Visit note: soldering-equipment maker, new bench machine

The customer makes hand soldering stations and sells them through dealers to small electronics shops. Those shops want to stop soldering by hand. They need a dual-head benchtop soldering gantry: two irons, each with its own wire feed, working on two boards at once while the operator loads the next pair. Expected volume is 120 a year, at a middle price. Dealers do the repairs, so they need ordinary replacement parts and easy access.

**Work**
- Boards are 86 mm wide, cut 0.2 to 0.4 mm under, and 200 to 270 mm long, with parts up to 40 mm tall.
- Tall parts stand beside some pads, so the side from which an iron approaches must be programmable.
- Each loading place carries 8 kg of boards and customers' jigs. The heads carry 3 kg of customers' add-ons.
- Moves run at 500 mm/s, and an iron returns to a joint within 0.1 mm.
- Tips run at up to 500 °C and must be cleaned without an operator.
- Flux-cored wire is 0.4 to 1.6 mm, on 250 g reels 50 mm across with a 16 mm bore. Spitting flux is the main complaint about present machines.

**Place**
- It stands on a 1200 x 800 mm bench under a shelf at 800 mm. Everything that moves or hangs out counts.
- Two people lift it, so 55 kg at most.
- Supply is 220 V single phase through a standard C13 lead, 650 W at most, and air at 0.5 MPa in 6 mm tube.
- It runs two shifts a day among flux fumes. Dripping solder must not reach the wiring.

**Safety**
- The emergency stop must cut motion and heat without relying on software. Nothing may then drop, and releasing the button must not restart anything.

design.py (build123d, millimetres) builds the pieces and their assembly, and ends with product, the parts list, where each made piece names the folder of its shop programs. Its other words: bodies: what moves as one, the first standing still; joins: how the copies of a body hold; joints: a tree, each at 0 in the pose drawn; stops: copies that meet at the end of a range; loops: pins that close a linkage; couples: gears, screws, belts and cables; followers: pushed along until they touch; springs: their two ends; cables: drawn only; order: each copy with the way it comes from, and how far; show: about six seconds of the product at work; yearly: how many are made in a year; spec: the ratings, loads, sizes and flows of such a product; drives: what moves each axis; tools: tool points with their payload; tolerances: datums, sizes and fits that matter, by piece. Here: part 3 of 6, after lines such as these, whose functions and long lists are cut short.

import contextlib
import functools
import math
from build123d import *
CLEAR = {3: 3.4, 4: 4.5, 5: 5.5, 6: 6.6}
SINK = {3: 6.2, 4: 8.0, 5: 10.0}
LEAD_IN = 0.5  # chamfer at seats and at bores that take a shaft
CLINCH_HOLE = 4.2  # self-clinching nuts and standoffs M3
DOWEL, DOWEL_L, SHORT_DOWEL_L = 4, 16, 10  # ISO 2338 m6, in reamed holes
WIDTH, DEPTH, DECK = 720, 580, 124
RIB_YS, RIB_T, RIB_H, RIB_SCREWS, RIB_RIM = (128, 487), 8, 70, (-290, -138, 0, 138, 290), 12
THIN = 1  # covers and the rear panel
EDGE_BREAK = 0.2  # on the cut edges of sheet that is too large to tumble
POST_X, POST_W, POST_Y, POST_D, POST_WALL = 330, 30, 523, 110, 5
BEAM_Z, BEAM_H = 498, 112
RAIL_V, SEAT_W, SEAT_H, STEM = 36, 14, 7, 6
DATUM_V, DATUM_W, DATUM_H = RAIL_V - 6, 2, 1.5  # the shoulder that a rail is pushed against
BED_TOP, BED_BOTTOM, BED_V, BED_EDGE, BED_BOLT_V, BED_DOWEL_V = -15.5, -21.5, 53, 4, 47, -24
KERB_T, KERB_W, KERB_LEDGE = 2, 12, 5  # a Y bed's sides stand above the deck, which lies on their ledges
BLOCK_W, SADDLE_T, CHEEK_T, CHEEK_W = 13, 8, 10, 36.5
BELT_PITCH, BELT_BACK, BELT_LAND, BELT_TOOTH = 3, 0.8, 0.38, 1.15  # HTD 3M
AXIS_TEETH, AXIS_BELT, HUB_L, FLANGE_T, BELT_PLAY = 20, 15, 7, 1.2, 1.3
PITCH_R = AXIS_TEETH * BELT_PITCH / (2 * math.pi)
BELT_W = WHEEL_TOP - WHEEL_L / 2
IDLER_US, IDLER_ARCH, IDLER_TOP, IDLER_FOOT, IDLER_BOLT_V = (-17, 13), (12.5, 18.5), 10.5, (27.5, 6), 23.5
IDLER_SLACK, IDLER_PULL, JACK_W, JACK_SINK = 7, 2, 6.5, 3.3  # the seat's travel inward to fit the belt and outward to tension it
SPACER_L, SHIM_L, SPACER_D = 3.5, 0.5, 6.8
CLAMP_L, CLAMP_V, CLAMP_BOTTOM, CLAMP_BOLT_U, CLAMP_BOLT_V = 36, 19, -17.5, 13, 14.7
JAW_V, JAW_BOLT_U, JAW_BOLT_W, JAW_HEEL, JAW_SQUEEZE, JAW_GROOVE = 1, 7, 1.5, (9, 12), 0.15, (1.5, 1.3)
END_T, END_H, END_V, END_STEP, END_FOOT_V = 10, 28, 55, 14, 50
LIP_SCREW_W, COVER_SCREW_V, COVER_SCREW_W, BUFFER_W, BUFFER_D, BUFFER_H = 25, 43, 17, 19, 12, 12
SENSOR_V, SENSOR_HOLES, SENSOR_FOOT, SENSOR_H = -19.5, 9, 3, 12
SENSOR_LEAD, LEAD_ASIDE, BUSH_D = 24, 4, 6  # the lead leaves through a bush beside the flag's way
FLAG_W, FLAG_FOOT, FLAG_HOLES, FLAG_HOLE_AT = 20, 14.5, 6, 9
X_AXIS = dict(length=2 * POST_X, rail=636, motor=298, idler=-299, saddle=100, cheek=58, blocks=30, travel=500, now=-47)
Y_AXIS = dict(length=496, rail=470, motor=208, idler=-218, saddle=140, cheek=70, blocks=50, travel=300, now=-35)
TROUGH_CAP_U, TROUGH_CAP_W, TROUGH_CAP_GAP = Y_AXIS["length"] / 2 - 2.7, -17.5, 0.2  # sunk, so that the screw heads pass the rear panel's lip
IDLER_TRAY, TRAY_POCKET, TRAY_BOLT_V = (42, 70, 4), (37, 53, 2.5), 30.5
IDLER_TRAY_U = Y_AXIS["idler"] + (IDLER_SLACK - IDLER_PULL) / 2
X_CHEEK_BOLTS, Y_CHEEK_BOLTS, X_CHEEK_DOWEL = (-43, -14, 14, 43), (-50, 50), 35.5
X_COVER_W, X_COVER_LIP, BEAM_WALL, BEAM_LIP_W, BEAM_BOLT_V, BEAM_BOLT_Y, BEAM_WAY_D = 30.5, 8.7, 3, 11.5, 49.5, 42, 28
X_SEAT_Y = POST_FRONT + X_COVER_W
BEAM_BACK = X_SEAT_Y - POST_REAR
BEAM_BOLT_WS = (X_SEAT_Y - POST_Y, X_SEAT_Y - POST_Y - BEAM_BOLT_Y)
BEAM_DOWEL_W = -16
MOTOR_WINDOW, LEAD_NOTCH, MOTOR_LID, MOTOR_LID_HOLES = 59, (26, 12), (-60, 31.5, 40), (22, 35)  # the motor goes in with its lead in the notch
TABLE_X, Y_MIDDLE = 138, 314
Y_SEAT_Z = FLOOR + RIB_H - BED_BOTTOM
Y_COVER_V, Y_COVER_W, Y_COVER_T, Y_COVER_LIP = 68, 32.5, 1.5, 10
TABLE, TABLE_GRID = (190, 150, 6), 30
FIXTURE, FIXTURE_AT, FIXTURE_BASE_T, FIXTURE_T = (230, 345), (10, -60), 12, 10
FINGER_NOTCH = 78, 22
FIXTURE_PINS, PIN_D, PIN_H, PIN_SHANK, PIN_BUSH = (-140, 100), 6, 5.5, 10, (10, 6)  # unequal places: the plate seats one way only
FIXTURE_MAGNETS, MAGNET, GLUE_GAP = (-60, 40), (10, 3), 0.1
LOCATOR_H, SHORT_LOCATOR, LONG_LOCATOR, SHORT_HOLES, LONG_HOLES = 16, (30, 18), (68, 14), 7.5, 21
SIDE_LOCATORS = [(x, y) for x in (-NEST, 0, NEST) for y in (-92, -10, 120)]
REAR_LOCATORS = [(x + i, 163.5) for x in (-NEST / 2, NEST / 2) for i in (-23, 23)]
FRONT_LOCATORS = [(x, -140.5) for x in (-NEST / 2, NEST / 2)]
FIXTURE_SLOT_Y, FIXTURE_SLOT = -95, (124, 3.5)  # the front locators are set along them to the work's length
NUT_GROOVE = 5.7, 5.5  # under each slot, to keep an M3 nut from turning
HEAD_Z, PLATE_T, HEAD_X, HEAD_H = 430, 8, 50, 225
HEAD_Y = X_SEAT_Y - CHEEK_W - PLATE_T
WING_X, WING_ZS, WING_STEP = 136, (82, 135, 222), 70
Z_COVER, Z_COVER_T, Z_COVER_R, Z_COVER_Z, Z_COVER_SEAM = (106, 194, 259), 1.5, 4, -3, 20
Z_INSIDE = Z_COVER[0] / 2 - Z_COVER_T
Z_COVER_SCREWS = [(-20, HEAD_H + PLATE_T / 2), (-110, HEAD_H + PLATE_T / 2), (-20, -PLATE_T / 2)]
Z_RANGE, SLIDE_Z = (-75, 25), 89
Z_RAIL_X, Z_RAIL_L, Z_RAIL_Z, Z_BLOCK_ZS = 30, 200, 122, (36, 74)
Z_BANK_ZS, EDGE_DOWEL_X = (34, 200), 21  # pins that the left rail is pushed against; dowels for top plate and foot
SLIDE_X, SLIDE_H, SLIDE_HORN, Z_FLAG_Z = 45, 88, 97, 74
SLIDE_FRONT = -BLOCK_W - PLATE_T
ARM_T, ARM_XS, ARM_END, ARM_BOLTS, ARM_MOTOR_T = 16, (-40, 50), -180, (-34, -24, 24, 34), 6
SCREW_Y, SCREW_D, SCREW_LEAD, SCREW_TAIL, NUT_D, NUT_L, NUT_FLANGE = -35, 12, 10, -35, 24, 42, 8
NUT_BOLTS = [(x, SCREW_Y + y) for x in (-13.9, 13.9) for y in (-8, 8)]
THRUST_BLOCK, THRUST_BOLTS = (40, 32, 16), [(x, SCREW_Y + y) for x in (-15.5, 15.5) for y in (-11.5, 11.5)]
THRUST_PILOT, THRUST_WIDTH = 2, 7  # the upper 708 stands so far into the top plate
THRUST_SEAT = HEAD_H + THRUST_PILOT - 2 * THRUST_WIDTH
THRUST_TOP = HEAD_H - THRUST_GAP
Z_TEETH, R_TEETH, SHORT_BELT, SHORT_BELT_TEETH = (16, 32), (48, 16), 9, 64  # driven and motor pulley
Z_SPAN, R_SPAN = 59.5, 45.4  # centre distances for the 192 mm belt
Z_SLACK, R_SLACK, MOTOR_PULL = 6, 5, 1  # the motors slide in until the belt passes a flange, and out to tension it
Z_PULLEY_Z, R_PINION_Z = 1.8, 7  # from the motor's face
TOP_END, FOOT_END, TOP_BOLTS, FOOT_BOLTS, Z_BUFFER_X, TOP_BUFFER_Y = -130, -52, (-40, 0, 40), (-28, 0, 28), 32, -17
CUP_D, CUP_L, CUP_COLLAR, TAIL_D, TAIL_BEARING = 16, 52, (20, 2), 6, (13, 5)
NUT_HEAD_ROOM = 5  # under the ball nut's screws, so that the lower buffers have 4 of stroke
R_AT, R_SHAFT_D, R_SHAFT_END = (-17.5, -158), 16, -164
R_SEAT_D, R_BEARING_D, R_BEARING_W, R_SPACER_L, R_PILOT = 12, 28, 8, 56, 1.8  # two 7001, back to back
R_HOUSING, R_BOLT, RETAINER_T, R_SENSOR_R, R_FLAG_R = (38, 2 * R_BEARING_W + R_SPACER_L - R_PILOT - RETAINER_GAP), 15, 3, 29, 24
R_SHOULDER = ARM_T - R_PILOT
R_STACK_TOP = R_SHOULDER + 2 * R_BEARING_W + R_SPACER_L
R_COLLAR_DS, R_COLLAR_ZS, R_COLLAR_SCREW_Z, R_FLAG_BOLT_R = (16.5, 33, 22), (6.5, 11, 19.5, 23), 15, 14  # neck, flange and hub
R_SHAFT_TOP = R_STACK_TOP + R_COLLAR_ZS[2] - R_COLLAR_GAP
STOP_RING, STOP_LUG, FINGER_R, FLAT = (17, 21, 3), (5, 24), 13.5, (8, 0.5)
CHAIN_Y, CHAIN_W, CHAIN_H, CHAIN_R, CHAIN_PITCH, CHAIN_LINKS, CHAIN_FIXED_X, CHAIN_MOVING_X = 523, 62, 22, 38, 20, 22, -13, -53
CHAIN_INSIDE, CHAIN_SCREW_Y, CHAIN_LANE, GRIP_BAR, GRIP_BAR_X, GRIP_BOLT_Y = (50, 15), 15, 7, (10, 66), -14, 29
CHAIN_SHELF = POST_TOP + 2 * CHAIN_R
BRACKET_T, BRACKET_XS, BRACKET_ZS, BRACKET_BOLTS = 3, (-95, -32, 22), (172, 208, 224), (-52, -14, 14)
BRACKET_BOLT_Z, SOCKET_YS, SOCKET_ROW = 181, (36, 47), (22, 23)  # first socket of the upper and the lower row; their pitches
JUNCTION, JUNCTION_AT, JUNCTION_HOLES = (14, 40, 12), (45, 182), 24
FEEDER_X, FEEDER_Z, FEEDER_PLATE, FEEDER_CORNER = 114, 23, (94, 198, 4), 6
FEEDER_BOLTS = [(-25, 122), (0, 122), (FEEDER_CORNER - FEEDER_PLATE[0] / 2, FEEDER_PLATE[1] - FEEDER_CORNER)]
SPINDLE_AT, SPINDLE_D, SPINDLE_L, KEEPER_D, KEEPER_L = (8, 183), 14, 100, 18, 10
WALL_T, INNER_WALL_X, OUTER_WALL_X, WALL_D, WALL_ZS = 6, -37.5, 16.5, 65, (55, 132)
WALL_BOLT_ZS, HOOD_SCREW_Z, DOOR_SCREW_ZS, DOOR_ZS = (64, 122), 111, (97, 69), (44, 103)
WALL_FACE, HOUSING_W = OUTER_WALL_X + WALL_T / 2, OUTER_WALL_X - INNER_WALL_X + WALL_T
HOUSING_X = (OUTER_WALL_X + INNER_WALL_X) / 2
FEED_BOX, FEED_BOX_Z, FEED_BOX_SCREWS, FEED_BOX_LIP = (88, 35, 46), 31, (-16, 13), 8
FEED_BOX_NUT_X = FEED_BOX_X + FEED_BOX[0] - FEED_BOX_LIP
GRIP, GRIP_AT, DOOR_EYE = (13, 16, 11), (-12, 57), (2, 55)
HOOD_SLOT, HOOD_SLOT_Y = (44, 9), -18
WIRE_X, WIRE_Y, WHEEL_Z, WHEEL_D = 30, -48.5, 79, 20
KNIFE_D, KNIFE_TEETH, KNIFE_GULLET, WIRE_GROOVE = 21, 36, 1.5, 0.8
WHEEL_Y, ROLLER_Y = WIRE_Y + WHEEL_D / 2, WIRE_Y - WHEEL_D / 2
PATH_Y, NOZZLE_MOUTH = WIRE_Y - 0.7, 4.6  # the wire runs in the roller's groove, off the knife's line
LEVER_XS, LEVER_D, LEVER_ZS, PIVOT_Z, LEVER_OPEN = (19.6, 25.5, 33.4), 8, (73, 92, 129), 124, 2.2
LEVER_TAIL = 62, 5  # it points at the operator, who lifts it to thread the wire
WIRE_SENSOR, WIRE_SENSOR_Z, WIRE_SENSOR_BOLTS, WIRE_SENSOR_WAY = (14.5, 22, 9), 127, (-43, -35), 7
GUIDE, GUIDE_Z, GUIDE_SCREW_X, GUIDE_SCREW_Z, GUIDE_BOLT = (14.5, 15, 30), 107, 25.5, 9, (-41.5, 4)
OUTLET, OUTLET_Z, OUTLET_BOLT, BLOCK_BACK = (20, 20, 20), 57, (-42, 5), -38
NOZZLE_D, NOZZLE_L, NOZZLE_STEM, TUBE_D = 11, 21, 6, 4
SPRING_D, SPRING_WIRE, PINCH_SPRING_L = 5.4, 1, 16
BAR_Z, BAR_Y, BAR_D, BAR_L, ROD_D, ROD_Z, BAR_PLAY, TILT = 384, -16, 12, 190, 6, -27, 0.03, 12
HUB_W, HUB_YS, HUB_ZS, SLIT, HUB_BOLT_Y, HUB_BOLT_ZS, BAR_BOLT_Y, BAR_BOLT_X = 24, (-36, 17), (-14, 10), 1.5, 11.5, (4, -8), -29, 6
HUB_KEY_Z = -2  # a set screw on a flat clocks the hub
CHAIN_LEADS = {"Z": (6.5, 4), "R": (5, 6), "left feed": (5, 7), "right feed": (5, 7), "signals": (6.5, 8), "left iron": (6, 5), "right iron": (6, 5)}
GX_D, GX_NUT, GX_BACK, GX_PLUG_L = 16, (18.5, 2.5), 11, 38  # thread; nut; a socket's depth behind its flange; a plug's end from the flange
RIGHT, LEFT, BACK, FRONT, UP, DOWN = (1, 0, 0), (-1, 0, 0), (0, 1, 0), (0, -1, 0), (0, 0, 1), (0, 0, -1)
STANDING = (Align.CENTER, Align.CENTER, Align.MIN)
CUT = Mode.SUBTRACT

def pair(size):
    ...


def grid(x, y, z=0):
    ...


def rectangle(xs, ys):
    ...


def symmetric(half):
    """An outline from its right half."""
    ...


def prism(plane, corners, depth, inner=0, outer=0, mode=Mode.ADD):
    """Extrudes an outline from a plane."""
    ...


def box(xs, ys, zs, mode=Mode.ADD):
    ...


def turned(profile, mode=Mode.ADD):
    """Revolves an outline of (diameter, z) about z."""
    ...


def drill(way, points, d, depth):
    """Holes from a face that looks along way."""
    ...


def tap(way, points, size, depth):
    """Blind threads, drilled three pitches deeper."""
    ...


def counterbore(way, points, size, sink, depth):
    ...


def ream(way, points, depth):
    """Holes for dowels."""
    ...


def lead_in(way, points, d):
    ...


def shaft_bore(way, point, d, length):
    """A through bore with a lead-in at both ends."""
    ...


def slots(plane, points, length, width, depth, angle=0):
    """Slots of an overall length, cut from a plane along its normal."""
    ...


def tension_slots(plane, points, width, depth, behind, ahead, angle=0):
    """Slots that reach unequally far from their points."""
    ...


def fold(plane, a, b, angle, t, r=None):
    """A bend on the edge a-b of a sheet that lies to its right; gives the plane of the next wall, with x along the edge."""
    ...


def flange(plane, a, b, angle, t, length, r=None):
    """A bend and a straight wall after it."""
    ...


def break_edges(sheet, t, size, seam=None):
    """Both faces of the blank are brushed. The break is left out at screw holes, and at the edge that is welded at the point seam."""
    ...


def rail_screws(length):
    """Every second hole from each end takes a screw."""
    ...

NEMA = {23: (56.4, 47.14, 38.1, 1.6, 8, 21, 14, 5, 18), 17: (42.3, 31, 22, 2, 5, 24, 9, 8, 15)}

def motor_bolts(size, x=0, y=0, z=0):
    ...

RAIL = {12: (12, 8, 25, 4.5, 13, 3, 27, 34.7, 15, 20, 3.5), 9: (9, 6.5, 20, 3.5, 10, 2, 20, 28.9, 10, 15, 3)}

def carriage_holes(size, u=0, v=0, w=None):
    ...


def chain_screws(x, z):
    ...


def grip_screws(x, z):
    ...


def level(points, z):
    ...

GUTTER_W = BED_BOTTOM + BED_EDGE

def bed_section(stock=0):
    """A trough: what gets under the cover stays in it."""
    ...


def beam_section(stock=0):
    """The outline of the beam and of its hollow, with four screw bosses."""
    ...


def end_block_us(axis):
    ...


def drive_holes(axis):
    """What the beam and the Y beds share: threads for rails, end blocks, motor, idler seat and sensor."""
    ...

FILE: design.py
BED_BOLTS = [(y - Y_MIDDLE, v, GUTTER_W) for y in RIB_YS for v in pair(BED_BOLT_V)]
BED_DOWELS = [(y - Y_MIDDLE, BED_DOWEL_V, BED_TOP) for y in RIB_YS]


def make_y_bed():
    with BuildPart() as bed:
        prism(Plane.YZ.offset(-Y_AXIS["length"] / 2), bed_section(), Y_AXIS["length"])
        drive_holes(Y_AXIS)
        drill(UP, BED_BOLTS, CLEAR[4], BED_EDGE)
        ream(UP, BED_DOWELS, BED_TOP - BED_BOTTOM)
        drill(UP, [(IDLER_TRAY_U, v, BED_TOP) for v in pair(TRAY_BOLT_V)], 3, BED_TOP - BED_BOTTOM)
        for side in (-1, 1):  # recesses for the caps
            box((side * TROUGH_CAP_U, side * (Y_AXIS["length"] / 2 + 1)), pair(BED_V + 1), (BED_BOTTOM - 1, -SEAT_H), CUT)
            tap((side, 0, 0), [(side * TROUGH_CAP_U, v, TROUGH_CAP_W) for v in pair(RAIL_V)], 3, 6)
    return bed.part


def make_trough_cap():
    """It fits round the rail seats and shuts a Y bed's end below the end block; x = 0 lies on the bed."""
    gap = TROUGH_CAP_GAP
    step, wall, outer, inner = -SEAT_H - gap, BED_V - KERB_T - gap, RAIL_V + SEAT_W / 2 + gap, DATUM_V - DATUM_W - gap
    with BuildPart() as cap:
        prism(Plane.YZ, symmetric([(BED_V, BED_BOTTOM), (BED_V, step), (wall, step), (wall, -gap), (outer, -gap), (outer, step), (inner, step), (inner, -gap)]), THIN)
        drill(RIGHT, [(THIN, v, TROUGH_CAP_W) for v in pair(RAIL_V)], CLEAR[3], THIN)
    return cap.part


def make_idler_tray():
    """It catches solder under the idler's slot in a Y bed; z = 0 is its top."""
    (length, width, thick), (long, wide, deep) = IDLER_TRAY, TRAY_POCKET
    with BuildPart() as tray:
        prism(Plane.XY.offset(-thick), rectangle(pair(length / 2), pair(width / 2)), thick, outer=3)
        prism(Plane.XY.offset(-deep), rectangle(pair(long / 2), pair(wide / 2)), deep, outer=4, mode=CUT)
        drill(UP, [(0, v, 0) for v in pair(TRAY_BOLT_V)], CLEAR[3], thick)
    return tray.part


BEAM_WAY_X, BEAM_WAY_Y = CHAIN_FIXED_X - 97, X_SEAT_Y - sum(BEAM_BOLT_WS) / 2
BEAM_DOWELS = [(u, v, BEAM_DOWEL_W) for u in pair(POST_X) for v in pair(RAIL_V)]
LID_SCREWS = [(X_AXIS["motor"] + u, v, BEAM_BACK) for u, v, _ in grid(*MOTOR_LID_HOLES)]


def make_beam():
    outside, hollow = beam_section()
    with BuildPart() as beam:
        prism(Plane.YZ.offset(-POST_X), outside, 2 * POST_X)
        prism(Plane.YZ.offset(-POST_X), hollow, 2 * POST_X, mode=CUT)
        drive_holes(X_AXIS)
        window, half = Plane((X_AXIS["motor"], 0, BEAM_BACK)), MOTOR_WINDOW / 2
        prism(window, rectangle(pair(half), pair(half)), BEAM_WALL, outer=5.5, mode=CUT)
        slots(window, [(-half, 0)], 2 * LEAD_NOTCH[0], LEAD_NOTCH[1], BEAM_WALL)
        drill(DOWN, LID_SCREWS, 3, BEAM_WALL)
        drill(BACK, [(x, BEAM_H / 2, X_SEAT_Y - y) for x, y, _ in chain_screws(CHAIN_FIXED_X, 0) + grip_screws(CHAIN_FIXED_X, 0)], 3, BEAM_WALL)
        drill(BACK, [(BEAM_WAY_X, BEAM_H / 2, X_SEAT_Y - BEAM_WAY_Y)], BEAM_WAY_D, BEAM_WALL)  # cables to the drag chain
        for way in (LEFT, RIGHT):
            tap(way, [(way[0] * POST_X, v, w) for v in pair(BEAM_BOLT_V) for w in BEAM_BOLT_WS], 5, 13)
            ream(way, [p for p in BEAM_DOWELS if p[0] == way[0] * POST_X], DOWEL_L - POST_WALL + 2)
    return beam.part


def make_motor_lid():
    with BuildPart() as lid:
        prism(Plane.XY, rectangle(MOTOR_LID[:2], pair(MOTOR_LID[2])), THIN, outer=3)
        drill(UP, grid(*MOTOR_LID_HOLES, THIN), CLEAR[3], THIN)
        slots(Plane.XY, [(0, y) for y in range(-21, 22, 7)], 40, 3, THIN)
    return lid.part


def make_beam_cover(edge_break=EDGE_BREAK):
    """z = 0 is its inside. With the head at one end it is drawn out past the other post."""
    t = THIN
    half, length = BEAM_H / 2 - 2 * t, 2 * POST_X - 0.6
    with BuildPart() as cover:
        prism(Plane.XY, rectangle(pair(length / 2), pair(half)), t)
        for side in (-1, 1):
            flange(Plane.XY, (-side * length / 2, side * half), (side * length / 2, side * half), -90, t, X_COVER_LIP - 2 * t)
            drill((0, side, 0), [(u, side * BEAM_H / 2, LIP_SCREW_W - X_COVER_W + t) for u in end_block_us(X_AXIS)], CLEAR[3], t)
        break_edges(cover, t, edge_break)
    return cover.part


def make_y_cover(edge_break=EDGE_BREAK):
    """z = 0 is the top's underside."""
    t = Y_COVER_T
    end, half = Y_AXIS["length"] / 2 - t, Y_COVER_V - 2 * t
    with BuildPart() as cover:
        prism(Plane.XY, rectangle(pair(end), pair(half)), t)
        for side in (-1, 1):
            flange(Plane.XY, (-side * end, side * half), (side * end, side * half), -90, t, Y_COVER_LIP - 2 * t)
            flange(Plane.XY, (side * end, side * (half - 0.5)), (side * end, side * (0.5 - half)), -90, t, Y_SEAT_Z + Y_COVER_W - DECK - 2 * t - 0.3)
            drill((side, 0, 0), [(side * (end + 2 * t), v, COVER_SCREW_W - Y_COVER_W + t) for v in pair(COVER_SCREW_V)], CLEAR[3], t)
        break_edges(cover, t, edge_break)
    return cover.part


def make_end_block():
    with BuildPart() as block:
        prism(Plane.YZ.offset(-END_T / 2), symmetric([(END_FOOT_V, 0), (END_FOOT_V, END_STEP), (END_V, END_STEP), (END_V, END_H)]), END_T, inner=3.5)
        counterbore(UP, [(0, v, END_H) for v in pair(RAIL_V)], 3, 4, END_H)
        drill(RIGHT, [(END_T / 2, v, COVER_SCREW_W) for v in pair(COVER_SCREW_V)], 3, END_T)
        drill(RIGHT, [(END_T / 2, 0, BUFFER_W)], 4, END_T)
        counterbore(LEFT, [(-END_T / 2, 0, JACK_W)], 3, JACK_SINK, END_T)  # at the idler's end, the screw that tensions the belt
        for side in (-1, 1):
            prism(Plane.YZ.offset(-END_T / 2), rectangle((side * 8, side * 31), (10, END_H - 5)), END_T, outer=5.5, mode=CUT)  # above the deck
        for way in (FRONT, BACK):
            tap(way, [(0, way[1] * END_V, LIP_SCREW_W)], 3, 6)
    return block.part


def saddle_bolts(axis):
    return [p for u in pair(axis["blocks"]) for v in pair(RAIL_V) for p in carriage_holes(12, u, v, 0)]


def cheek_bolts(axis, us, z):
    return [(u, v, z) for u in us for v in pair(axis["cheek"] + CHEEK_T / 2)]


def saddle(axis):
    """A plate on four carriages with a cheek on each side of the cover; z = 0 is its underside."""
    cheek, high = axis["cheek"], CHEEK_W - BLOCK_W
    prism(Plane.YZ.offset(-axis["saddle"] / 2), symmetric([(cheek + CHEEK_T, 0), (cheek + CHEEK_T, high), (cheek, high), (cheek, SADDLE_T)]), axis["saddle"])
    counterbore(UP, level(saddle_bolts(axis), SADDLE_T), 3, 3, SADDLE_T)
    counterbore(UP, [(u, CLAMP_BOLT_V, SADDLE_T) for u in pair(CLAMP_BOLT_U)], 4, 4, SADDLE_T)
    drill(UP, [(u, SENSOR_V + FLAG_HOLE_AT, SADDLE_T) for u in pair(FLAG_HOLES)], 3, SADDLE_T)


def make_y_saddle():
    with BuildPart() as part:
        saddle(Y_AXIS)
        tap(UP, cheek_bolts(Y_AXIS, Y_CHEEK_BOLTS, CHEEK_W - BLOCK_W), 4, 10)
        box(pair(36), pair(Y_AXIS["cheek"] + CHEEK_T), (SADDLE_T, CHEEK_W - BLOCK_W), CUT)
        for side in (-1, 1):
            prism(Plane.XY, rectangle((side * 22, side * 60), pair(18)), SADDLE_T, outer=7, mode=CUT)
            prism(Plane.XY, rectangle(pair(34), (side * 27, side * 60)), SADDLE_T, outer=7, mode=CUT)
    return part.part


SADDLE_DOWELS = [(side * X_CHEEK_DOWEL, side * (X_AXIS["cheek"] + CHEEK_T / 2), CHEEK_W - BLOCK_W) for side in (-1, 1)]


def make_x_saddle():
    with BuildPart() as part:
        saddle(X_AXIS)
        drill(UP, cheek_bolts(X_AXIS, X_CHEEK_BOLTS, CHEEK_W - BLOCK_W), CLEAR[4], CHEEK_W - BLOCK_W)
        ream(UP, SADDLE_DOWELS, CHEEK_W - BLOCK_W)
        for side in (-1, 1):
            prism(Plane.XY, rectangle(pair(16), (side * 24, side * 52)), SADDLE_T, outer=9, mode=CUT)
    return part.part


def make_belt_clamp():
    """y = 0 lies on the belt's back, z = 0 under the saddle."""
    thick, deep = CLAMP_V - PITCH_R - BELT_BACK, BLOCK_W - CLAMP_BOTTOM
    with BuildPart() as clamp:
        prism(Plane.XZ.offset(-thick), rectangle(pair(CLAMP_L / 2), (-deep, 0)), thick)
        tap(UP, [(u, CLAMP_BOLT_V - PITCH_R - BELT_BACK, 0) for u in pair(CLAMP_BOLT_U)], 4, 9)
        drill(FRONT, [(u, 0, JAW_BOLT_W - BLOCK_W) for u in pair(JAW_BOLT_U)], 3, thick)
    return clamp.part


JAW_LAND, JAW_TEETH_TOP = JAW_SQUEEZE - BELT_BACK - BELT_LAND, BELT_W + AXIS_BELT / 2 + 0.5 - BLOCK_W
JAW_GROOVES = [(k + 0.5) * BELT_PITCH for k in range(-6, 6)]


def make_belt_jaw(grooves=JAW_GROOVES):
    """It pivots on its heel, so that its screws squeeze the belt's web and twelve teeth into round grooves; origin as the clamp's."""
    back, bottom, (heel, top) = JAW_V - PITCH_R - BELT_BACK, CLAMP_BOTTOM - BLOCK_W, [w - BLOCK_W for w in JAW_HEEL]
    width, deep = JAW_GROOVE
    relief = JAW_LAND - deep - 0.3
    with BuildPart() as jaw:
        prism(Plane.YZ.offset(-CLAMP_L / 2), [(back, bottom), (JAW_LAND, bottom), (JAW_LAND, JAW_TEETH_TOP), (relief, JAW_TEETH_TOP), (relief, heel), (0, heel), (0, top), (back, top)], CLAMP_L)
        if grooves:
            slots(Plane.XY.offset(bottom), [(u, JAW_LAND) for u in grooves], 2 * deep, width, JAW_TEETH_TOP - bottom, 90)
        drill(FRONT, [(u, back, JAW_BOLT_W - BLOCK_W) for u in pair(JAW_BOLT_U)], CLEAR[3], -back)
    return jaw.part


def make_idler_seat():
    """An arch over the belt, with the idler under it; a screw through the end block draws it along its slots."""
    (inside, outside), (toe, foot) = IDLER_ARCH, IDLER_FOOT
    with BuildPart() as seat:
        prism(Plane.YZ.offset(IDLER_US[0]), symmetric([(inside, 0), (inside, BED_TOP), (toe, BED_TOP), (toe, BED_TOP + foot), (outside, BED_TOP + foot), (outside, IDLER_TOP)]), IDLER_US[1] - IDLER_US[0])
        tension_slots(Plane.XY.offset(BED_TOP), [(0, v) for v in pair(IDLER_BOLT_V)], CLEAR[4], foot, IDLER_SLACK, IDLER_PULL)
        drill(UP, [(0, 0, IDLER_TOP)], 5, IDLER_TOP)
        tap(LEFT, [(IDLER_US[0], 0, JACK_W)], 3, 9.5)
    return seat.part


def bearing_bore(low, high):
    """From the top down: seats for two 685 with a shoulder between them; the lower one stands on z = 0."""
    seat = 10.99
    mouth = seat + 2 * LEAD_IN
    return [(mouth, high), (seat, high - LEAD_IN), (seat, 5 + SPACER_L), (9.5, 5 + SPACER_L), (9.5, 5), (seat, 5), (seat, low + LEAD_IN), (mouth, low)]


def sleeve(inside, d, length):
    with BuildPart() as part:
        turned([(inside, 0), (d, 0), (d, length), (inside, length)])
    return part.part


def make_bearing_spacer():
    return sleeve(5.1, SPACER_D, SPACER_L)


def flag(reach, hole_at):
    """A foot on z = 0 and a vane in the plane y = 0 that ends at z = reach."""
    t = THIN
    with BuildPart() as part:
        prism(Plane.XY, rectangle(pair(FLAG_W / 2), (1.5 * t, hole_at + 5)), t)
        flange(Plane.XY, (FLAG_W / 2, 1.5 * t), (-FLAG_W / 2, 1.5 * t), math.copysign(90, reach), t, abs(reach) - (2 * t if reach > 0 else t))
        drill(UP, [(x, hole_at, t) for x in pair(FLAG_HOLES)], CLEAR[3], t)
    return part.part


R_FLAG_BOLTS = [(0, y) for y in pair(R_FLAG_BOLT_R)]


def make_axis_flag():
    return flag(BLOCK_W - BED_TOP - 8, FLAG_HOLE_AT)


def make_z_flag():
    return flag(SLIDE_FRONT + 7, FLAG_HOLE_AT)


def make_r_flag():
    """A half disc: the sensor tells on which side of home the crossbar stands."""
    _, flange_d, hub = R_COLLAR_DS
    with BuildPart() as vane:
        with BuildSketch():
            Circle(R_FLAG_R)
            Rectangle(2 * R_FLAG_R, R_FLAG_R, align=(Align.CENTER, Align.MAX), mode=CUT)
            Circle(flange_d / 2 + 1)
        extrude(amount=THIN)
        Hole(hub / 2 + 0.15)
        drill(UP, level(R_FLAG_BOLTS, THIN), 3.2, THIN)
    return vane.part


# ======== Tables and fixtures ========

TABLE_BOLTS = [(v, u) for u, v, _ in cheek_bolts(Y_AXIS, Y_CHEEK_BOLTS, 0)]
FIXTURE_BOLTS = [(x - FIXTURE_AT[0], y - FIXTURE_AT[1]) for x, y, _ in grid(2 * TABLE_GRID, 2 * TABLE_GRID)]

SHORT_BOLTS = [(x, y + j) for x, y in SIDE_LOCATORS for j in pair(SHORT_HOLES)] + [(x + i, y) for x, y in REAR_LOCATORS for i in pair(SHORT_HOLES)]
LONG_BOLTS = [(x + i, y) for x, y in FRONT_LOCATORS for i in pair(LONG_HOLES)]


def make_table():
    width, depth, thick = TABLE
    with BuildPart() as table:
        prism(Plane.XY, rectangle(pair(width / 2), pair(depth / 2)), thick, outer=3)
        with Locations((0, 0, thick)), GridLocations(TABLE_GRID, TABLE_GRID, 5, 5):
            Hole(2)  # M4
        drill(UP, level(TABLE_BOLTS, thick), CLEAR[4], thick)
        drill(UP, level(TABLE_BOLTS, thick), 8.5, 2.5)
    return table.part


def make_fixture_base():
    """The notch in front lets a finger lift the fixture plate off."""
    x, y, thick = FIXTURE[0] / 2, FIXTURE[1] / 2, FIXTURE_BASE_T
    with BuildPart() as base:
        prism(Plane.XY, symmetric([(FINGER_NOTCH[0] / 2, FINGER_NOTCH[1] - y), (FINGER_NOTCH[0] / 2, -y), (x, -y), (x, y)]), thick, inner=8, outer=3)
        for xs, ys in [((side * 12, side * 101), ys) for side in (-1, 1) for ys in ((-137, -14), (12, 108), (132, 159))]:  # windows
            prism(Plane.XY, rectangle(xs, ys), thick, outer=10, mode=CUT)
        counterbore(UP, level(FIXTURE_BOLTS, thick), 4, 5, thick)
        drill(UP, [(0, pin, thick) for pin in FIXTURE_PINS], PIN_D, thick)
        magnet_seats(UP, thick)
    return base.part


def magnet_seats(way, z):
    drill(way, [(0, y, z) for y in FIXTURE_MAGNETS], MAGNET[0] + GLUE_GAP, MAGNET[1] + GLUE_GAP)


def make_fixture_plate():
    with BuildPart() as plate:
        prism(Plane.XY, rectangle(pair(FIXTURE[0] / 2), pair(FIXTURE[1] / 2)), FIXTURE_T, outer=3)
        drill(UP, level(SHORT_BOLTS, FIXTURE_T), 3, FIXTURE_T)
        slots(Plane.XY, [(x, FIXTURE_SLOT_Y) for x, _ in LONG_BOLTS], *FIXTURE_SLOT, FIXTURE_T, 90)
        slots(Plane.XY, [(x, FIXTURE_SLOT_Y) for x, _ in LONG_BOLTS], FIXTURE_SLOT[0] + 4, *NUT_GROOVE, 90)
        drill(DOWN, [(0, y, 0) for y in FIXTURE_PINS], PIN_BUSH[0] + GLUE_GAP, PIN_BUSH[1] + GLUE_GAP)  # the bushes are glued in on the pins
        magnet_seats(DOWN, 0)
    return plate.part


def locator(size, holes):
    with BuildPart() as block:
        prism(Plane.XY, rectangle(pair(size[0] / 2), pair(size[1] / 2)), LOCATOR_H, outer=2)
        counterbore(UP, [(x, 0, LOCATOR_H) for x in pair(holes)], 3, 4, LOCATOR_H)
    return block.part


def make_short_locator():
    return locator(SHORT_LOCATOR, SHORT_HOLES)


def make_long_locator():
    return locator(LONG_LOCATOR, LONG_HOLES)



Z_RAIL_BOLTS = [(x, Z_RAIL_Z + z) for x in pair(Z_RAIL_X) for z in rail_screws(Z_RAIL_L)]
Z_SENSOR_Z = SLIDE_Z + Z_RANGE[1] + Z_FLAG_Z
BUSH_SINK = PLATE_T - BED_TOP + BED_BOTTOM
Z_MOTOR_Y = SCREW_Y - Z_SPAN
R_MOTOR_X = R_AT[0] + R_SPAN
R_BOLTS = [(R_AT[0] + x, R_AT[1] + y) for x, y, _ in grid(R_BOLT, R_BOLT)]
PLATE_DOWELS = [(u, 0, BEAM_Z - HEAD_Z + v) for u, v, _ in SADDLE_DOWELS]
BANK_PINS = [(-Z_RAIL_X - RAIL[12][0] / 2 - DOWEL / 2, 0, z) for z in Z_BANK_ZS]
JUNCTION_BOLTS = [(JUNCTION_AT[0], JUNCTION_AT[1] + z) for z in pair(JUNCTION_HOLES)]


def edge_dowels(z):
    return [(x, PLATE_T / 2, z) for x in pair(EDGE_DOWEL_X)]


def upright(points, y):
    return [(x, y, z) for x, z in points]


def on_wings(points):
    return [(side * (FEEDER_X + x), FEEDER_Z + z) for side in (-1, 1) for x, z in points]


def make_head_plate():
    """It carries the Z rails and, on its wings, the feeders."""
    low, step, top = WING_ZS
    with BuildPart() as plate:
        prism(Plane.XZ.offset(-PLATE_T), symmetric([(HEAD_X, 0), (HEAD_X, low), (WING_STEP, low), (WING_STEP, step), (WING_X, step), (WING_X, top), (HEAD_X + 10, top), (HEAD_X, HEAD_H)]), PLATE_T, inner=7)
        for side in (-1, 1):
            prism(Plane.XZ.offset(-PLATE_T), rectangle((side * 58, side * 110), (step + 22, top - 16)), PLATE_T, outer=8, mode=CUT)
        drill(FRONT, upright(Z_RAIL_BOLTS + JUNCTION_BOLTS + [(0, Z_SENSOR_Z + z) for z in pair(SENSOR_HOLES)], 0), 3, PLATE_T)
        drill(FRONT, [(u, 0, BEAM_Z - HEAD_Z + v) for u, v, _ in cheek_bolts(X_AXIS, X_CHEEK_BOLTS, 0)], 4, PLATE_T)
        drill(FRONT, [(x, 0, BRACKET_BOLT_Z) for x in BRACKET_BOLTS], 4, PLATE_T)
        drill(FRONT, [(LEAD_ASIDE, 0, Z_SENSOR_Z - SENSOR_LEAD)], BUSH_D, PLATE_T)  # the sensor's lead
        drill(FRONT, [(LEAD_ASIDE, 0, Z_SENSOR_Z - SENSOR_LEAD)], BUSH_D + 3, BUSH_SINK)
        prism(Plane.XZ.offset(-PLATE_T), rectangle(pair(18), (22, 118)), PLATE_T, outer=8, mode=CUT)  # a key reaches the X belt's clamp
        drill(FRONT, upright(on_wings(FEEDER_BOLTS), 0), CLEAR[4], PLATE_T)
        drill(FRONT, upright(on_wings([SPINDLE_AT]), 0), CLEAR[5], PLATE_T)
        drill(FRONT, upright(on_wings([(x, WALL_BOLT_ZS[1]) for x in (INNER_WALL_X, OUTER_WALL_X)]), 0), 7, PLATE_T)  # room for screw heads
        tap(UP, [(x, PLATE_T / 2, HEAD_H) for x in TOP_BOLTS], 4, 9)
        tap(DOWN, [(x, PLATE_T / 2, 0) for x in FOOT_BOLTS], 4, 9)
        ream(FRONT, PLATE_DOWELS + BANK_PINS, PLATE_T)
        ream(UP, edge_dowels(HEAD_H), DOWEL_L - PLATE_T + 2)
        ream(DOWN, edge_dowels(0), DOWEL_L - PLATE_T + 2)
    return plate.part


def cover_threads(z):
    for way in (LEFT, RIGHT):
        tap(way, [(way[0] * Z_INSIDE, y, PLATE_T / 2) for y, at in Z_COVER_SCREWS if at == z + PLATE_T / 2], 3, 6)


def make_top_plate():
    """It holds the Z motor in slots and shuts the thrust bearings in."""
    with BuildPart() as plate:
        prism(Plane.XY, rectangle(pair(Z_INSIDE), (TOP_END, PLATE_T)), PLATE_T, outer=2)
        drill(UP, [(x, PLATE_T / 2, PLATE_T) for x in TOP_BOLTS], CLEAR[4], PLATE_T)
        ream(UP, edge_dowels(PLATE_T), PLATE_T)
        drill(UP, [(0, SCREW_Y, PLATE_T)], 18, PLATE_T)
        drill(DOWN, [(0, SCREW_Y, 0)], 22, THRUST_PILOT)
        lead_in(DOWN, [(0, SCREW_Y, 0)], 22)
        drill(UP, level(THRUST_BOLTS, PLATE_T), CLEAR[3], PLATE_T)
        drill(UP, [(x, TOP_BUFFER_Y, PLATE_T) for x in pair(Z_BUFFER_X)], 4, PLATE_T)
        tension_slots(Plane.XY, [(0, Z_MOTOR_Y)], NEMA[23][2] + 0.3, PLATE_T, MOTOR_PULL, Z_SLACK, 90)
        tension_slots(Plane.XY, motor_bolts(23, 0, Z_MOTOR_Y), CLEAR[4], PLATE_T, MOTOR_PULL, Z_SLACK, 90)
        slots(Plane.XY, [(40, -54)], 30, 13, PLATE_T, 90)  # motor and brake leads
        cover_threads(HEAD_H)
    return plate.part


def make_thrust_block():
    """Seat for two 708; z = 0 is its top."""
    with BuildPart() as block:
        prism(Plane.XY.offset(-THRUST_BLOCK[2]), rectangle(pair(THRUST_BLOCK[0] / 2), pair(THRUST_BLOCK[1] / 2)), THRUST_BLOCK[2], outer=2)
        Hole(9)
        drill(UP, [(0, 0, 0)], 22, THRUST_TOP - THRUST_SEAT)
        lead_in(UP, [(0, 0, 0)], 22)
        tap(UP, [(x, y - SCREW_Y, 0) for x, y in THRUST_BOLTS], 3, 9)
    return block.part


def make_head_foot():
    with BuildPart() as foot:
        prism(Plane.XY, rectangle(pair(Z_INSIDE), (FOOT_END, PLATE_T)), PLATE_T, outer=2)
        drill(UP, [(x, PLATE_T / 2, PLATE_T) for x in FOOT_BOLTS], CLEAR[4], PLATE_T)
        ream(UP, edge_dowels(PLATE_T), PLATE_T)
        drill(UP, level(NUT_BOLTS, PLATE_T), SINK[4], NUT_HEAD_ROOM)
        drill(UP, [(0, SCREW_Y, PLATE_T)], CUP_D, PLATE_T)
        drill(UP, [(0, SCREW_Y, PLATE_T)], CUP_COLLAR[0] + 0.5, CUP_COLLAR[1])
        drill(UP, [(x, SCREW_Y, PLATE_T) for x in pair(Z_BUFFER_X)], 4, PLATE_T)
        drill(FRONT, [(0, FOOT_END, (PLATE_T - CUP_COLLAR[1]) / 2)], 3, SCREW_Y - FOOT_END)
        cover_threads(-PLATE_T)
    return foot.part


def make_tail_cup():
    """A set screw holds it in the foot; it takes the ball screw's floating bearing and keeps its grease off the work."""
    (collar, thick), seat, floor = CUP_COLLAR, TAIL_BEARING[0], SCREW_TAIL - TAIL_BEARING[1] - 0.5
    with BuildPart() as cup:
        turned([(seat + 1, 0), (collar, 0), (collar, -thick), (CUP_D - BAR_PLAY, -thick), (CUP_D - BAR_PLAY, -PLATE_T), (CUP_D - 0.2, -PLATE_T - 0.5), (CUP_D - 0.2, 2 - CUP_L), (CUP_D - 4, -CUP_L), (0, -CUP_L), (0, 6 - CUP_L), (10.5, 6 - CUP_L), (10.5, floor), (seat, floor), (seat, -0.5)])
    return cup.part


SLIDE_BOLTS = [(v, u) for z in Z_BLOCK_ZS for x in pair(Z_RAIL_X) for u, v, _ in carriage_holes(12, z, x)]


def make_slide_plate():
    """y = 0 lies on the carriages; its horns meet the upper buffers."""
    with BuildPart() as plate:
        prism(Plane.XZ, symmetric([(SLIDE_X, 0), (SLIDE_X, SLIDE_HORN), (24, SLIDE_HORN), (24, SLIDE_H)]), PLATE_T, inner=4)
        prism(Plane.XZ, rectangle(pair(4), [Z_FLAG_Z + z for z in pair(FLAG_W / 2 + 1.5)]), PLATE_T, outer=2.5, mode=CUT)
        counterbore(FRONT, upright(SLIDE_BOLTS, -PLATE_T), 3, 3, PLATE_T)
        counterbore(BACK, [(x, 0, ARM_T / 2) for x in ARM_BOLTS], 4, 4, PLATE_T)
        drill(FRONT, [(FLAG_HOLE_AT, -PLATE_T, Z_FLAG_Z + z) for z in pair(FLAG_HOLES)], 3, PLATE_T)
    return plate.part


def make_slide_arm():
    """It carries the ball nut, the R bearings and, in slots, the R motor."""
    with BuildPart() as arm:
        prism(Plane.XY, rectangle(ARM_XS, (ARM_END, SLIDE_FRONT)), ARM_T, outer=2)
        prism(Plane.XY, rectangle((ARM_XS[0] + 13, ARM_XS[1] - 13), (-124, -58)), ARM_T, outer=10, mode=CUT)
        prism(Plane.XY.offset(ARM_MOTOR_T), rectangle((R_AT[0] + R_HOUSING[0] / 2, 70), (-200, R_AT[1] + 23)), ARM_T, outer=6, mode=CUT)
        shaft_bore(UP, (0, SCREW_Y, ARM_T), NUT_D + 0.1, ARM_T)
        tap(DOWN, level(NUT_BOLTS, 0), 4, 9)
        drill(UP, [(*R_AT, ARM_T)], 24, ARM_T)
        drill(UP, [(*R_AT, ARM_T)], R_BEARING_D, R_PILOT)  # the lower bearing centres the housing
        lead_in(UP, [(*R_AT, ARM_T)], R_BEARING_D)
        drill(UP, level(R_BOLTS, ARM_T), CLEAR[4], ARM_T)
        tension_slots(Plane.XY, [(R_MOTOR_X, R_AT[1])], NEMA[17][2] + 0.3, ARM_MOTOR_T, R_SLACK, MOTOR_PULL)
        tension_slots(Plane.XY, motor_bolts(17, R_MOTOR_X, R_AT[1]), CLEAR[3], ARM_MOTOR_T, R_SLACK, MOTOR_PULL)
        tap(BACK, [(x, SLIDE_FRONT, ARM_T / 2) for x in ARM_BOLTS], 4, 10)
    return arm.part


def make_r_housing():
    """One through bore takes both 7001."""
    side, high = R_HOUSING
    with BuildPart() as housing:
        prism(Plane.XY, rectangle(pair(side / 2), pair(side / 2)), high, outer=3)
        shaft_bore(UP, (0, 0, high), R_BEARING_D, high)
        tap(UP, grid(R_BOLT, R_BOLT, high), 4, 10.5)
        tap(DOWN, grid(R_BOLT, R_BOLT), 4, 10.5)
    return housing.part


def make_r_retainer():
    """It clamps the outer rings, which stand above the housing, and carries the sensor. Its screws are tightened crosswise to 0.6 N m."""
    half = R_BOLT + CLEAR[4] / 2 + RETAINER_T
    with BuildPart() as retainer:
        prism(Plane.XY, rectangle((-half, R_SENSOR_R + 4), pair(half)), RETAINER_T, outer=3)
        Hole(R_COLLAR_DS[0] / 2 + 0.75)
        drill(UP, grid(R_BOLT, R_BOLT, RETAINER_T), CLEAR[4], RETAINER_T)
        drill(UP, [(R_SENSOR_R, y, RETAINER_T) for y in pair(SENSOR_HOLES)], 3, RETAINER_T)
    return retainer.part


R_BELT_Z = ARM_MOTOR_T - R_PINION_Z - HUB_L - FLANGE_T - (SHORT_BELT + BELT_PLAY) / 2
R_PULLEY_Z = R_BELT_Z - (SHORT_BELT + BELT_PLAY) / 2 - FLANGE_T - HUB_L
R_HUB_TOP = BAR_Z + HUB_ZS[1] - HEAD_Z - SLIDE_Z
R_FLATS = [(R_SEAT_D, R_STACK_TOP + R_COLLAR_SCREW_Z - 1), (R_SHAFT_D, R_PULLEY_Z + HUB_L / 2), (R_SEAT_D, R_HUB_TOP - HUB_ZS[1] + HUB_KEY_Z)]


def make_r_outer_spacer(stock=0):
    """Both spacers are ground to one length, so that the matched bearings get their preload."""
    return sleeve(24, R_BEARING_D - 0.1, R_SPACER_L + stock)


def make_r_inner_spacer(stock=0):
    return sleeve(R_SEAT_D + 0.1, R_COLLAR_DS[0], R_SPACER_L + stock)


def make_r_shaft(stock=0):
    """Its shoulders bear on the lower bearing and on the hub; flats in one line clock collar, pulley and hub. z as on the slide; stock is ground off the seats."""
    seat, (long, deep) = R_SEAT_D + 2 * stock, FLAT
    with BuildPart() as shaft:
        turned([(0, R_SHAFT_END), (R_SEAT_D - 1.2, R_SHAFT_END), (seat, R_SHAFT_END + 0.6 + stock), (seat, R_HUB_TOP), (R_SHAFT_D - 1, R_HUB_TOP), (R_SHAFT_D, R_HUB_TOP + 0.5), (R_SHAFT_D, R_SHOULDER), (seat, R_SHOULDER), (seat, R_SHAFT_TOP - 0.6 - stock), (R_SEAT_D - 1.2, R_SHAFT_TOP), (0, R_SHAFT_TOP)])
        tap(UP, [(0, 0, R_SHAFT_TOP)], 5, 13)
        for d, z in R_FLATS:
            box((-d, deep - d / 2), pair(d), [z + k for k in pair(long / 2)], CUT)
    return shaft.part


def make_r_collar():
    """A cap: the screw in the shaft's end draws it down on the inner rings. It carries the flag, and a screw's head under it meets the stop ring."""
    (neck, flange_d, hub), (low, high, floor, top) = R_COLLAR_DS, R_COLLAR_ZS
    with BuildPart() as collar:
        turned([(R_SEAT_D, 0), (neck, 0), (neck, low), (flange_d, low), (flange_d, high), (hub, high), (hub, top), (CLEAR[5], top), (CLEAR[5], floor), (R_SEAT_D, floor)])
        drill(LEFT, [(-hub / 2, 0, R_COLLAR_SCREW_Z)], 4, hub / 2)
        drill(UP, level([*R_FLAG_BOLTS, (FINGER_R, 0)], high), 3, high - low)
    return collar.part


def make_r_stop_ring():
    """Its lug is dragged between two of the retainer's screws, so that R stops 5 degrees past either end of its turn and can't wind up the leads."""
    (bore, d, thick), (wide, reach) = STOP_RING, STOP_LUG
    with BuildPart() as ring:
        Cylinder(d / 2, thick, align=STANDING)
        box((-reach, 0), pair(wide / 2), (0, thick))
        Hole(bore / 2)
    return ring.part


Z_COVER_BEND = Z_COVER_T + Z_COVER_R


def z_cover_side(plane, start):
    """x up from the lower edge, y back from the bend; its ear is screwed to the foot."""
    _, depth, high = Z_COVER
    back = depth - Z_COVER_BEND
    ear = back + Z_COVER_SCREWS[2][0]
    prism(plane, [(0, start), (high, start), (high, back - 0.5), (0, back - 0.5), (0, ear + 12), (-6, ear + 7), (-6, ear - 7), (0, ear - 12)], Z_COVER_T)
    drill(tuple(plane.z_dir), [plane.from_local_coords((z - Z_COVER_Z, back + y, Z_COVER_T)) for y, z in Z_COVER_SCREWS], CLEAR[3], Z_COVER_T)


def make_z_cover(edge_break=EDGE_BREAK):
    """Built in its front, y up from its lower edge; z = 0 is the outside."""
    t, (width, depth, high) = Z_COVER_T, Z_COVER
    half, top = width / 2 - Z_COVER_BEND, high - 2 * t
    with BuildPart() as cover:
        prism(Plane.XY, rectangle(pair(half), (0, top)), t)
        z_cover_side(fold(Plane.XY, (-half, 0), (-half, top), 90, t, Z_COVER_R), 0)
        prism(fold(Plane.XY, (half, top), (half, 0), 90, t, Z_COVER_R), rectangle((top - high, top), (0, Z_COVER_SEAM)), t)
        lid = fold(Plane.XY, (0.5 - half, top), (half - 0.5, top), 90, t)
        wing = Z_INSIDE - half
        prism(lid, [(0, 0), (2 * half - 1, 0), (2 * half - 1 + wing, 4), (2 * half - 1 + wing, depth - 2 * t - 0.5), (-wing, depth - 2 * t - 0.5), (-wing, 4)], t)
        break_edges(cover, t, edge_break, seam=((width - t) / 2, high / 2, Z_COVER_BEND + Z_COVER_SEAM))
    return cover.part


def make_z_cover_side(edge_break=EDGE_BREAK):
    """The cover is too deep for the brake to fold both sides: this one is welded on and ground flush"""
    with BuildPart() as side:
        z_cover_side(Plane.XY, Z_COVER_SEAM)
        break_edges(side, Z_COVER_T, edge_break, seam=(Z_COVER[2] / 2, Z_COVER_SEAM, Z_COVER_T / 2))
    return side.part


def head_socket(name):
    """Its place on the head; neighbours in the chain go to the upper and the lower row in turn."""
    k = list(CHAIN_LEADS).index(name)
    return BRACKET_XS[0], SOCKET_YS[k % 2] + SOCKET_ROW[0] * (k // 2), CHAIN_SHELF + CHAIN_H / 2 - HEAD_Z - SOCKET_ROW[1] * (k % 2)


def make_chain_bracket():
    """A shelf for the chain's end and a wall for the head's sockets. z = 0 lies on the head plate's back, x is to the left and y up."""
    t, (wall_x, shelf_x, end_x), (low, root, top) = BRACKET_T, [-x for x in BRACKET_XS], BRACKET_ZS
    shelf, edge = CHAIN_SHELF - HEAD_Z, wall_x - 2 * t
    local = lambda x, y, z: (-x, z, y - PLATE_T)
    reach = max(head_socket(name)[1] for name in CHAIN_LEADS) + 14 - PLATE_T - 2 * t
    with BuildPart() as bracket:
        prism(Plane.XY, [(end_x, low), (edge, low), (edge, root), (shelf_x + 8, root), (shelf_x + 8, shelf - 2 * t), (end_x, shelf - 2 * t)], t)
        flange(Plane.XY, (end_x, shelf - 2 * t), (shelf_x, shelf - 2 * t), 90, t, CHAIN_Y + GRIP_BAR[1] / 2 + 2 - HEAD_Y - PLATE_T - 2 * t)
        wall = fold(Plane.XY, (edge, root), (edge, low), 90, t)
        prism(wall, [(0, 0), (root - low, 0), (root - low, reach), (root - top, reach), (root - top, 10), (0, 3)], t)
        drill(UP, [(-x, BRACKET_BOLT_Z, t) for x in BRACKET_BOLTS], CLEAR[4], t)
        drill(BACK, [local(x - X_AXIS["now"], y - HEAD_Y, shelf) for x, y, _ in chain_screws(CHAIN_MOVING_X, 0) + grip_screws(CHAIN_MOVING_X, 0)], 3, t)
        drill(RIGHT, [local(*head_socket(name)) for name in CHAIN_LEADS], GX_D + 0.2, t)
    return bracket.part


# ======== Feeders ========

def make_feeder_plate():
    width, high, thick = FEEDER_PLATE
    corners = [(x, z) for x in pair(width / 2 - FEEDER_CORNER) for z in (FEEDER_CORNER, high - FEEDER_CORNER)]
    with BuildPart() as plate:
        prism(Plane.XZ.offset(-thick), rectangle(pair(width / 2), (0, high)), thick, outer=2)
        drill(FRONT, upright({*FEEDER_BOLTS, *corners}, 0), 4, thick)
        drill(FRONT, upright([SPINDLE_AT], 0), CLEAR[5], thick)
        drill(FRONT, [(x, 0, z) for x in (INNER_WALL_X, OUTER_WALL_X) for z in WALL_BOLT_ZS], CLEAR[3], thick)
        drill(FRONT, [(FEED_BOX_NUT_X, 0, FEED_BOX_Z)], CLEAR[3], thick)
        drill(FRONT, [(WIRE_X, 0, WIRE_SENSOR_Z)], WIRE_SENSOR_WAY, thick)
    return plate.part


def make_spool_spindle():
    with BuildPart() as spindle:
        Cylinder(SPINDLE_D / 2, SPINDLE_L, align=STANDING)
        chamfer(spindle.edges().filter_by(GeomType.CIRCLE), 0.5)
        tap(DOWN, [(0, 0, 0)], 5, 10)
        tap(UP, [(0, 0, SPINDLE_L)], 5, 10)
    return spindle.part


def make_spool_keeper():
    with BuildPart() as keeper:
        turned([(CLEAR[5], 0), (KEEPER_D, 0), (KEEPER_D, KEEPER_L - 1), (KEEPER_D - 2, KEEPER_L), (SINK[5], KEEPER_L), (SINK[5], KEEPER_L - 5.5), (CLEAR[5], KEEPER_L - 5.5)])
    return keeper.part


def wall_threads(door_screws):
    tap(BACK, [(0, 0, z) for z in WALL_BOLT_ZS], 3, 7)
    tap(FRONT, [(0, -WALL_D, z) for z in (HOOD_SCREW_Z, *door_screws)], 3, 5)


def make_feeder_wall():
    """The inboard wall; its foot holds the feeder's box."""
    low, high = WALL_ZS
    foot, step = FEED_BOX_Z - FEED_BOX[2] / 2 + 2, 2 - FEED_BOX[1]
    with BuildPart() as wall:
        prism(Plane.YZ.offset(-WALL_T / 2), [(0, foot), (0, high), (-WALL_D, high), (-WALL_D, low), (step, low), (step, foot)], WALL_T, inner=2.5, outer=1.2)
        wall_threads(DOOR_SCREW_ZS[:1])
        drill(RIGHT, [(WALL_T / 2, FEED_BOX_SCREWS[0], FEED_BOX_Z + z) for z in pair(FEED_BOX_SCREWS[1])], 3, WALL_T)
    return wall.part


FEED_MOTOR_BOLTS = [(y, z) for y, z, _ in motor_bolts(17, WHEEL_Y, WHEEL_Z)]
GUIDE_BOLTS = [(GUIDE_BOLT[0], z) for z in pair(GUIDE_BOLT[1])]
OUTLET_BOLTS = [(OUTLET_BOLT[0], z) for z in pair(OUTLET_BOLT[1])]


def make_right_wheel_plate():
    """The outboard wall, which carries the motor and all that touches the wire."""
    low, high = WALL_ZS
    foot, step, face = OUTLET_Z - OUTLET[2] / 2, BLOCK_BACK + 0.5, WALL_T / 2
    with BuildPart() as plate:
        prism(Plane.YZ.offset(-face), [(0, low), (0, high), (-WALL_D, high), (-WALL_D, foot), (step, foot), (step, low)], WALL_T, inner=2.5, outer=1.2)
        wall_threads(DOOR_SCREW_ZS)
        shaft_bore(RIGHT, (face, WHEEL_Y, WHEEL_Z), NEMA[17][2] + 0.1, WALL_T)
        counterbore(RIGHT, [(face, y, z) for y, z in FEED_MOTOR_BOLTS], 3, 3.5, WALL_T)
        drill(RIGHT, [(face, ROLLER_Y, PIVOT_Z), *[(face, y, GUIDE_Z + z) for y, z in GUIDE_BOLTS], *[(face, y, OUTLET_Z + z) for y, z in OUTLET_BOLTS], *[(face, y, WIRE_SENSOR_Z) for y in WIRE_SENSOR_BOLTS]], 3, WALL_T)
    return plate.part


def make_left_wheel_plate():
    with BuildPart() as plate:
        add(mirror(make_right_wheel_plate(), Plane.YZ, mode=Mode.PRIVATE))
    return plate.part


def make_right_pinch_lever():
    """From its pivot; x as on the feeder."""
    (back, leg, front), (low, waist, top), half = LEVER_XS, [z - PIVOT_Z for z in LEVER_ZS], LEVER_D / 2
    with BuildPart() as lever:
        side, (reach, thick) = [(half + 1.5, low), (half + 1.5, waist - 7), (half, waist - 3)], LEVER_TAIL
        prism(Plane.YZ.offset(back), [*side, (half, top), (-reach, top), (-reach, top - thick), (-half, top - thick), *[(-y, z) for y, z in side[::-1]]], front - back, inner=1.6, outer=1)
        box((leg, front), pair(LEVER_D), (low, waist), CUT)
        drill(RIGHT, [(front, 0, 0)], 4, front - back)
        drill(RIGHT, [(leg, 0, WHEEL_Z - PIVOT_Z)], 5, leg - back)
        drill(FRONT, [(GUIDE_SCREW_X, -half, GUIDE_Z + z - PIVOT_Z) for z in pair(GUIDE_SCREW_Z)], 3.8, LEVER_D)
    return lever.part


def make_left_pinch_lever():
    with BuildPart() as lever:
        add(mirror(make_right_pinch_lever(), Plane.YZ, mode=Mode.PRIVATE))
    return lever.part


def wire_block(size, bolts):
    """x = 0 lies on the wheel plate; y as on the feeder."""
    prism(Plane.YZ, rectangle((BLOCK_BACK - size[1], BLOCK_BACK), pair(size[2] / 2)), size[0])
    drill(RIGHT, [(size[0], y, z) for y, z in bolts], CLEAR[3], size[0])


def make_wire_guide():
    with BuildPart() as guide:
        wire_block(GUIDE, GUIDE_BOLTS)
        drill(UP, [(WIRE_X - WALL_FACE, PATH_Y, GUIDE[2] / 2)], 2.6, GUIDE[2])
        mouths = [(GUIDE_SCREW_X - WALL_FACE, BLOCK_BACK - GUIDE[1], z) for z in pair(GUIDE_SCREW_Z)]
        drill(FRONT, mouths, 3, GUIDE[1])
        drill(FRONT, mouths, CLEAR[3], 6)
    return guide.part


def make_wire_outlet():
    with BuildPart() as outlet:
        wire_block(OUTLET, OUTLET_BOLTS)
        drill(UP, [(WIRE_X - WALL_FACE, PATH_Y, OUTLET[2] / 2)], NOZZLE_STEM + 0.1, OUTLET[2])
        drill(FRONT, [(WIRE_X - WALL_FACE, BLOCK_BACK - OUTLET[1], 0)], 3, OUTLET[1] + PATH_Y - BLOCK_BACK)
    return outlet.part


def make_tube_nozzle():
    """A 60 degree funnel takes the wire from the wheels. The feed tube is screwed into its M4 thread, so that pushing the wire can't pull it out."""
    top, funnel = OUTLET[2], (NOZZLE_MOUTH - 2) / 2 / math.tan(math.radians(30))
    with BuildPart() as nozzle:
        turned([(2, -NOZZLE_L), (NOZZLE_D - 1, -NOZZLE_L), (NOZZLE_D, 0.5 - NOZZLE_L), (NOZZLE_D, 0), (NOZZLE_STEM, 0), (NOZZLE_STEM, top - 0.3), (NOZZLE_STEM - 0.6, top), (NOZZLE_MOUTH, top), (2, top - funnel)])
        tap(DOWN, [(0, 0, -NOZZLE_L)], TUBE_D, 16)
    return nozzle.part


WHEEL_RIM, WHEEL_HUB, KNIFE_ROOT, KNIFE_LAND, KNIFE_BEVEL = (1.55, 3.5), (13, 6), 18, 0.1, 30
KNIFE_HEEL = -KNIFE_LAND / 2 - (KNIFE_D - KNIFE_ROOT) / 2 * math.tan(math.radians(KNIFE_BEVEL))


def gullets(z):
    turns = [(k + 0.5) * 2 * math.pi / KNIFE_TEETH for k in range(KNIFE_TEETH)]
    return [(KNIFE_D / 2 * math.cos(a), KNIFE_D / 2 * math.sin(a), z) for a in turns]


def make_piercing_wheel(stock=0):
    """A bevelled, toothed knife pulls the wire and pierces it to the flux; the plain rim keeps it off the roller. z = 0 is the wire's plane; stock is ground off the bevel"""
    (near, far), hub, land = WHEEL_RIM, WHEEL_HUB[0], KNIFE_LAND / 2
    top, heel = far + WHEEL_HUB[1], KNIFE_HEEL - stock
    with BuildPart() as wheel:
        turned([(5, -1.8), (KNIFE_ROOT, -1.8), (KNIFE_ROOT, heel), (KNIFE_D, -land - stock), (KNIFE_D, land), (KNIFE_ROOT, land), (KNIFE_ROOT, near), (WHEEL_D, near), (WHEEL_D, far), (hub, far), (hub, top), (5, top)])
        fillet([edge for edge in wheel.edges().filter_by_position(Axis.Z, 0, far).filter_by(GeomType.CIRCLE) if math.isclose(edge.radius, hub / 2)], 0.6)
        drill(DOWN, gullets(heel), KNIFE_GULLET, 1.5)
        drill(BACK, [(0, hub / 2, far + 2.5)], 3, hub / 2)
    return wheel.part


ROLLER_X = LEVER_XS[1] + SHIM_L


def make_pinch_roller():
    """Its V groove keeps wire of 0.4 to 1.6 under the knife"""
    wire, high = WIRE_X - ROLLER_X, 10 + SPACER_L
    with BuildPart() as roller:
        turned([(WHEEL_D, 0), (WHEEL_D, wire - WIRE_GROOVE), (WHEEL_D - 2 * WIRE_GROOVE, wire), (WHEEL_D, wire + WIRE_GROOVE), (WHEEL_D, high), *bearing_bore(0, high)])
    return roller.part


def make_pinch_spring():
    return sleeve(SPRING_D - 2 * SPRING_WIRE, SPRING_D, PINCH_SPRING_L)


def make_feeder_hood():
    """Built in its top; y as on the feeder, z = 0 on the walls."""
    t, half = THIN, HOUSING_W / 2
    with BuildPart() as hood:
        prism(Plane.XY, rectangle(pair(half), (t - WALL_D, -0.3)), t)
        flange(Plane.XY, (half, t - WALL_D), (-half, t - WALL_D), -90, t, WALL_ZS[1] - DOOR_ZS[1] - 2 * t)
        slots(Plane.XY, [(0, HOOD_SLOT_Y)], *HOOD_SLOT, t)  # the motor's lead
        drill(FRONT, [(x, -WALL_D - t, HOOD_SCREW_Z - WALL_ZS[1]) for x in pair(half - WALL_T / 2)], CLEAR[3], t)
    return hood.part


DOOR_SCREWS = [(INNER_WALL_X, DOOR_SCREW_ZS[0]), *[(OUTER_WALL_X, z) for z in DOOR_SCREW_ZS]]


def make_feeder_door():
    """x and z as on the feeder."""
    with BuildPart() as door:
        prism(Plane.XZ.offset(-THIN / 2), rectangle([HOUSING_X + x for x in pair(HOUSING_W / 2)], DOOR_ZS), THIN, outer=1)
        drill(FRONT, upright([*DOOR_SCREWS, GRIP_AT], -THIN / 2), 3.2, THIN)
        drill(FRONT, upright([DOOR_EYE], -THIN / 2), 4.5, THIN)
    return door.part


def make_door_grip():
    width, high, thick = GRIP
    with BuildPart() as grip:
        prism(Plane.XY, rectangle(pair(width / 2), pair(high / 2)), thick, outer=2)
        tap(DOWN, [(0, 0, 0)], 3, 7.8)
    return grip.part


def make_feeder_box():
    """The feeder's lower cover; z = 0 is its front, and -x is inboard."""
    t, (width, depth, high) = THIN, FEED_BOX
    x, y, long = width / 2 - 2 * t, high / 2 - 2 * t, depth - 2 * t - 0.2
    with BuildPart() as pan:
        prism(Plane.XY, rectangle(pair(x), pair(y)), t)
        flange(Plane.XY, (-x, -y), (-x, y), 90, t, long)
        outboard = flange(Plane.XY, (x, y), (x, -y), 90, t, depth - 4 * t)
        flange(outboard, (0.5, depth - 4 * t), (2 * y - 0.5, depth - 4 * t), 90, t, FEED_BOX_LIP + 4)
        drill(UP, [(width / 2 - FEED_BOX_LIP, 0, depth)], CLINCH_HOLE, t)
        flange(Plane.XY, (WALL_T - x, y), (x - 0.5, y), 90, t, long)
        flange(Plane.XY, (x - 0.5, -y), (WALL_T - x, -y), 90, t, long)
        drill(LEFT, [(-width / 2, z, depth + FEED_BOX_SCREWS[0]) for z in pair(FEED_BOX_SCREWS[1])], CLEAR[3], t)
    return pan.part
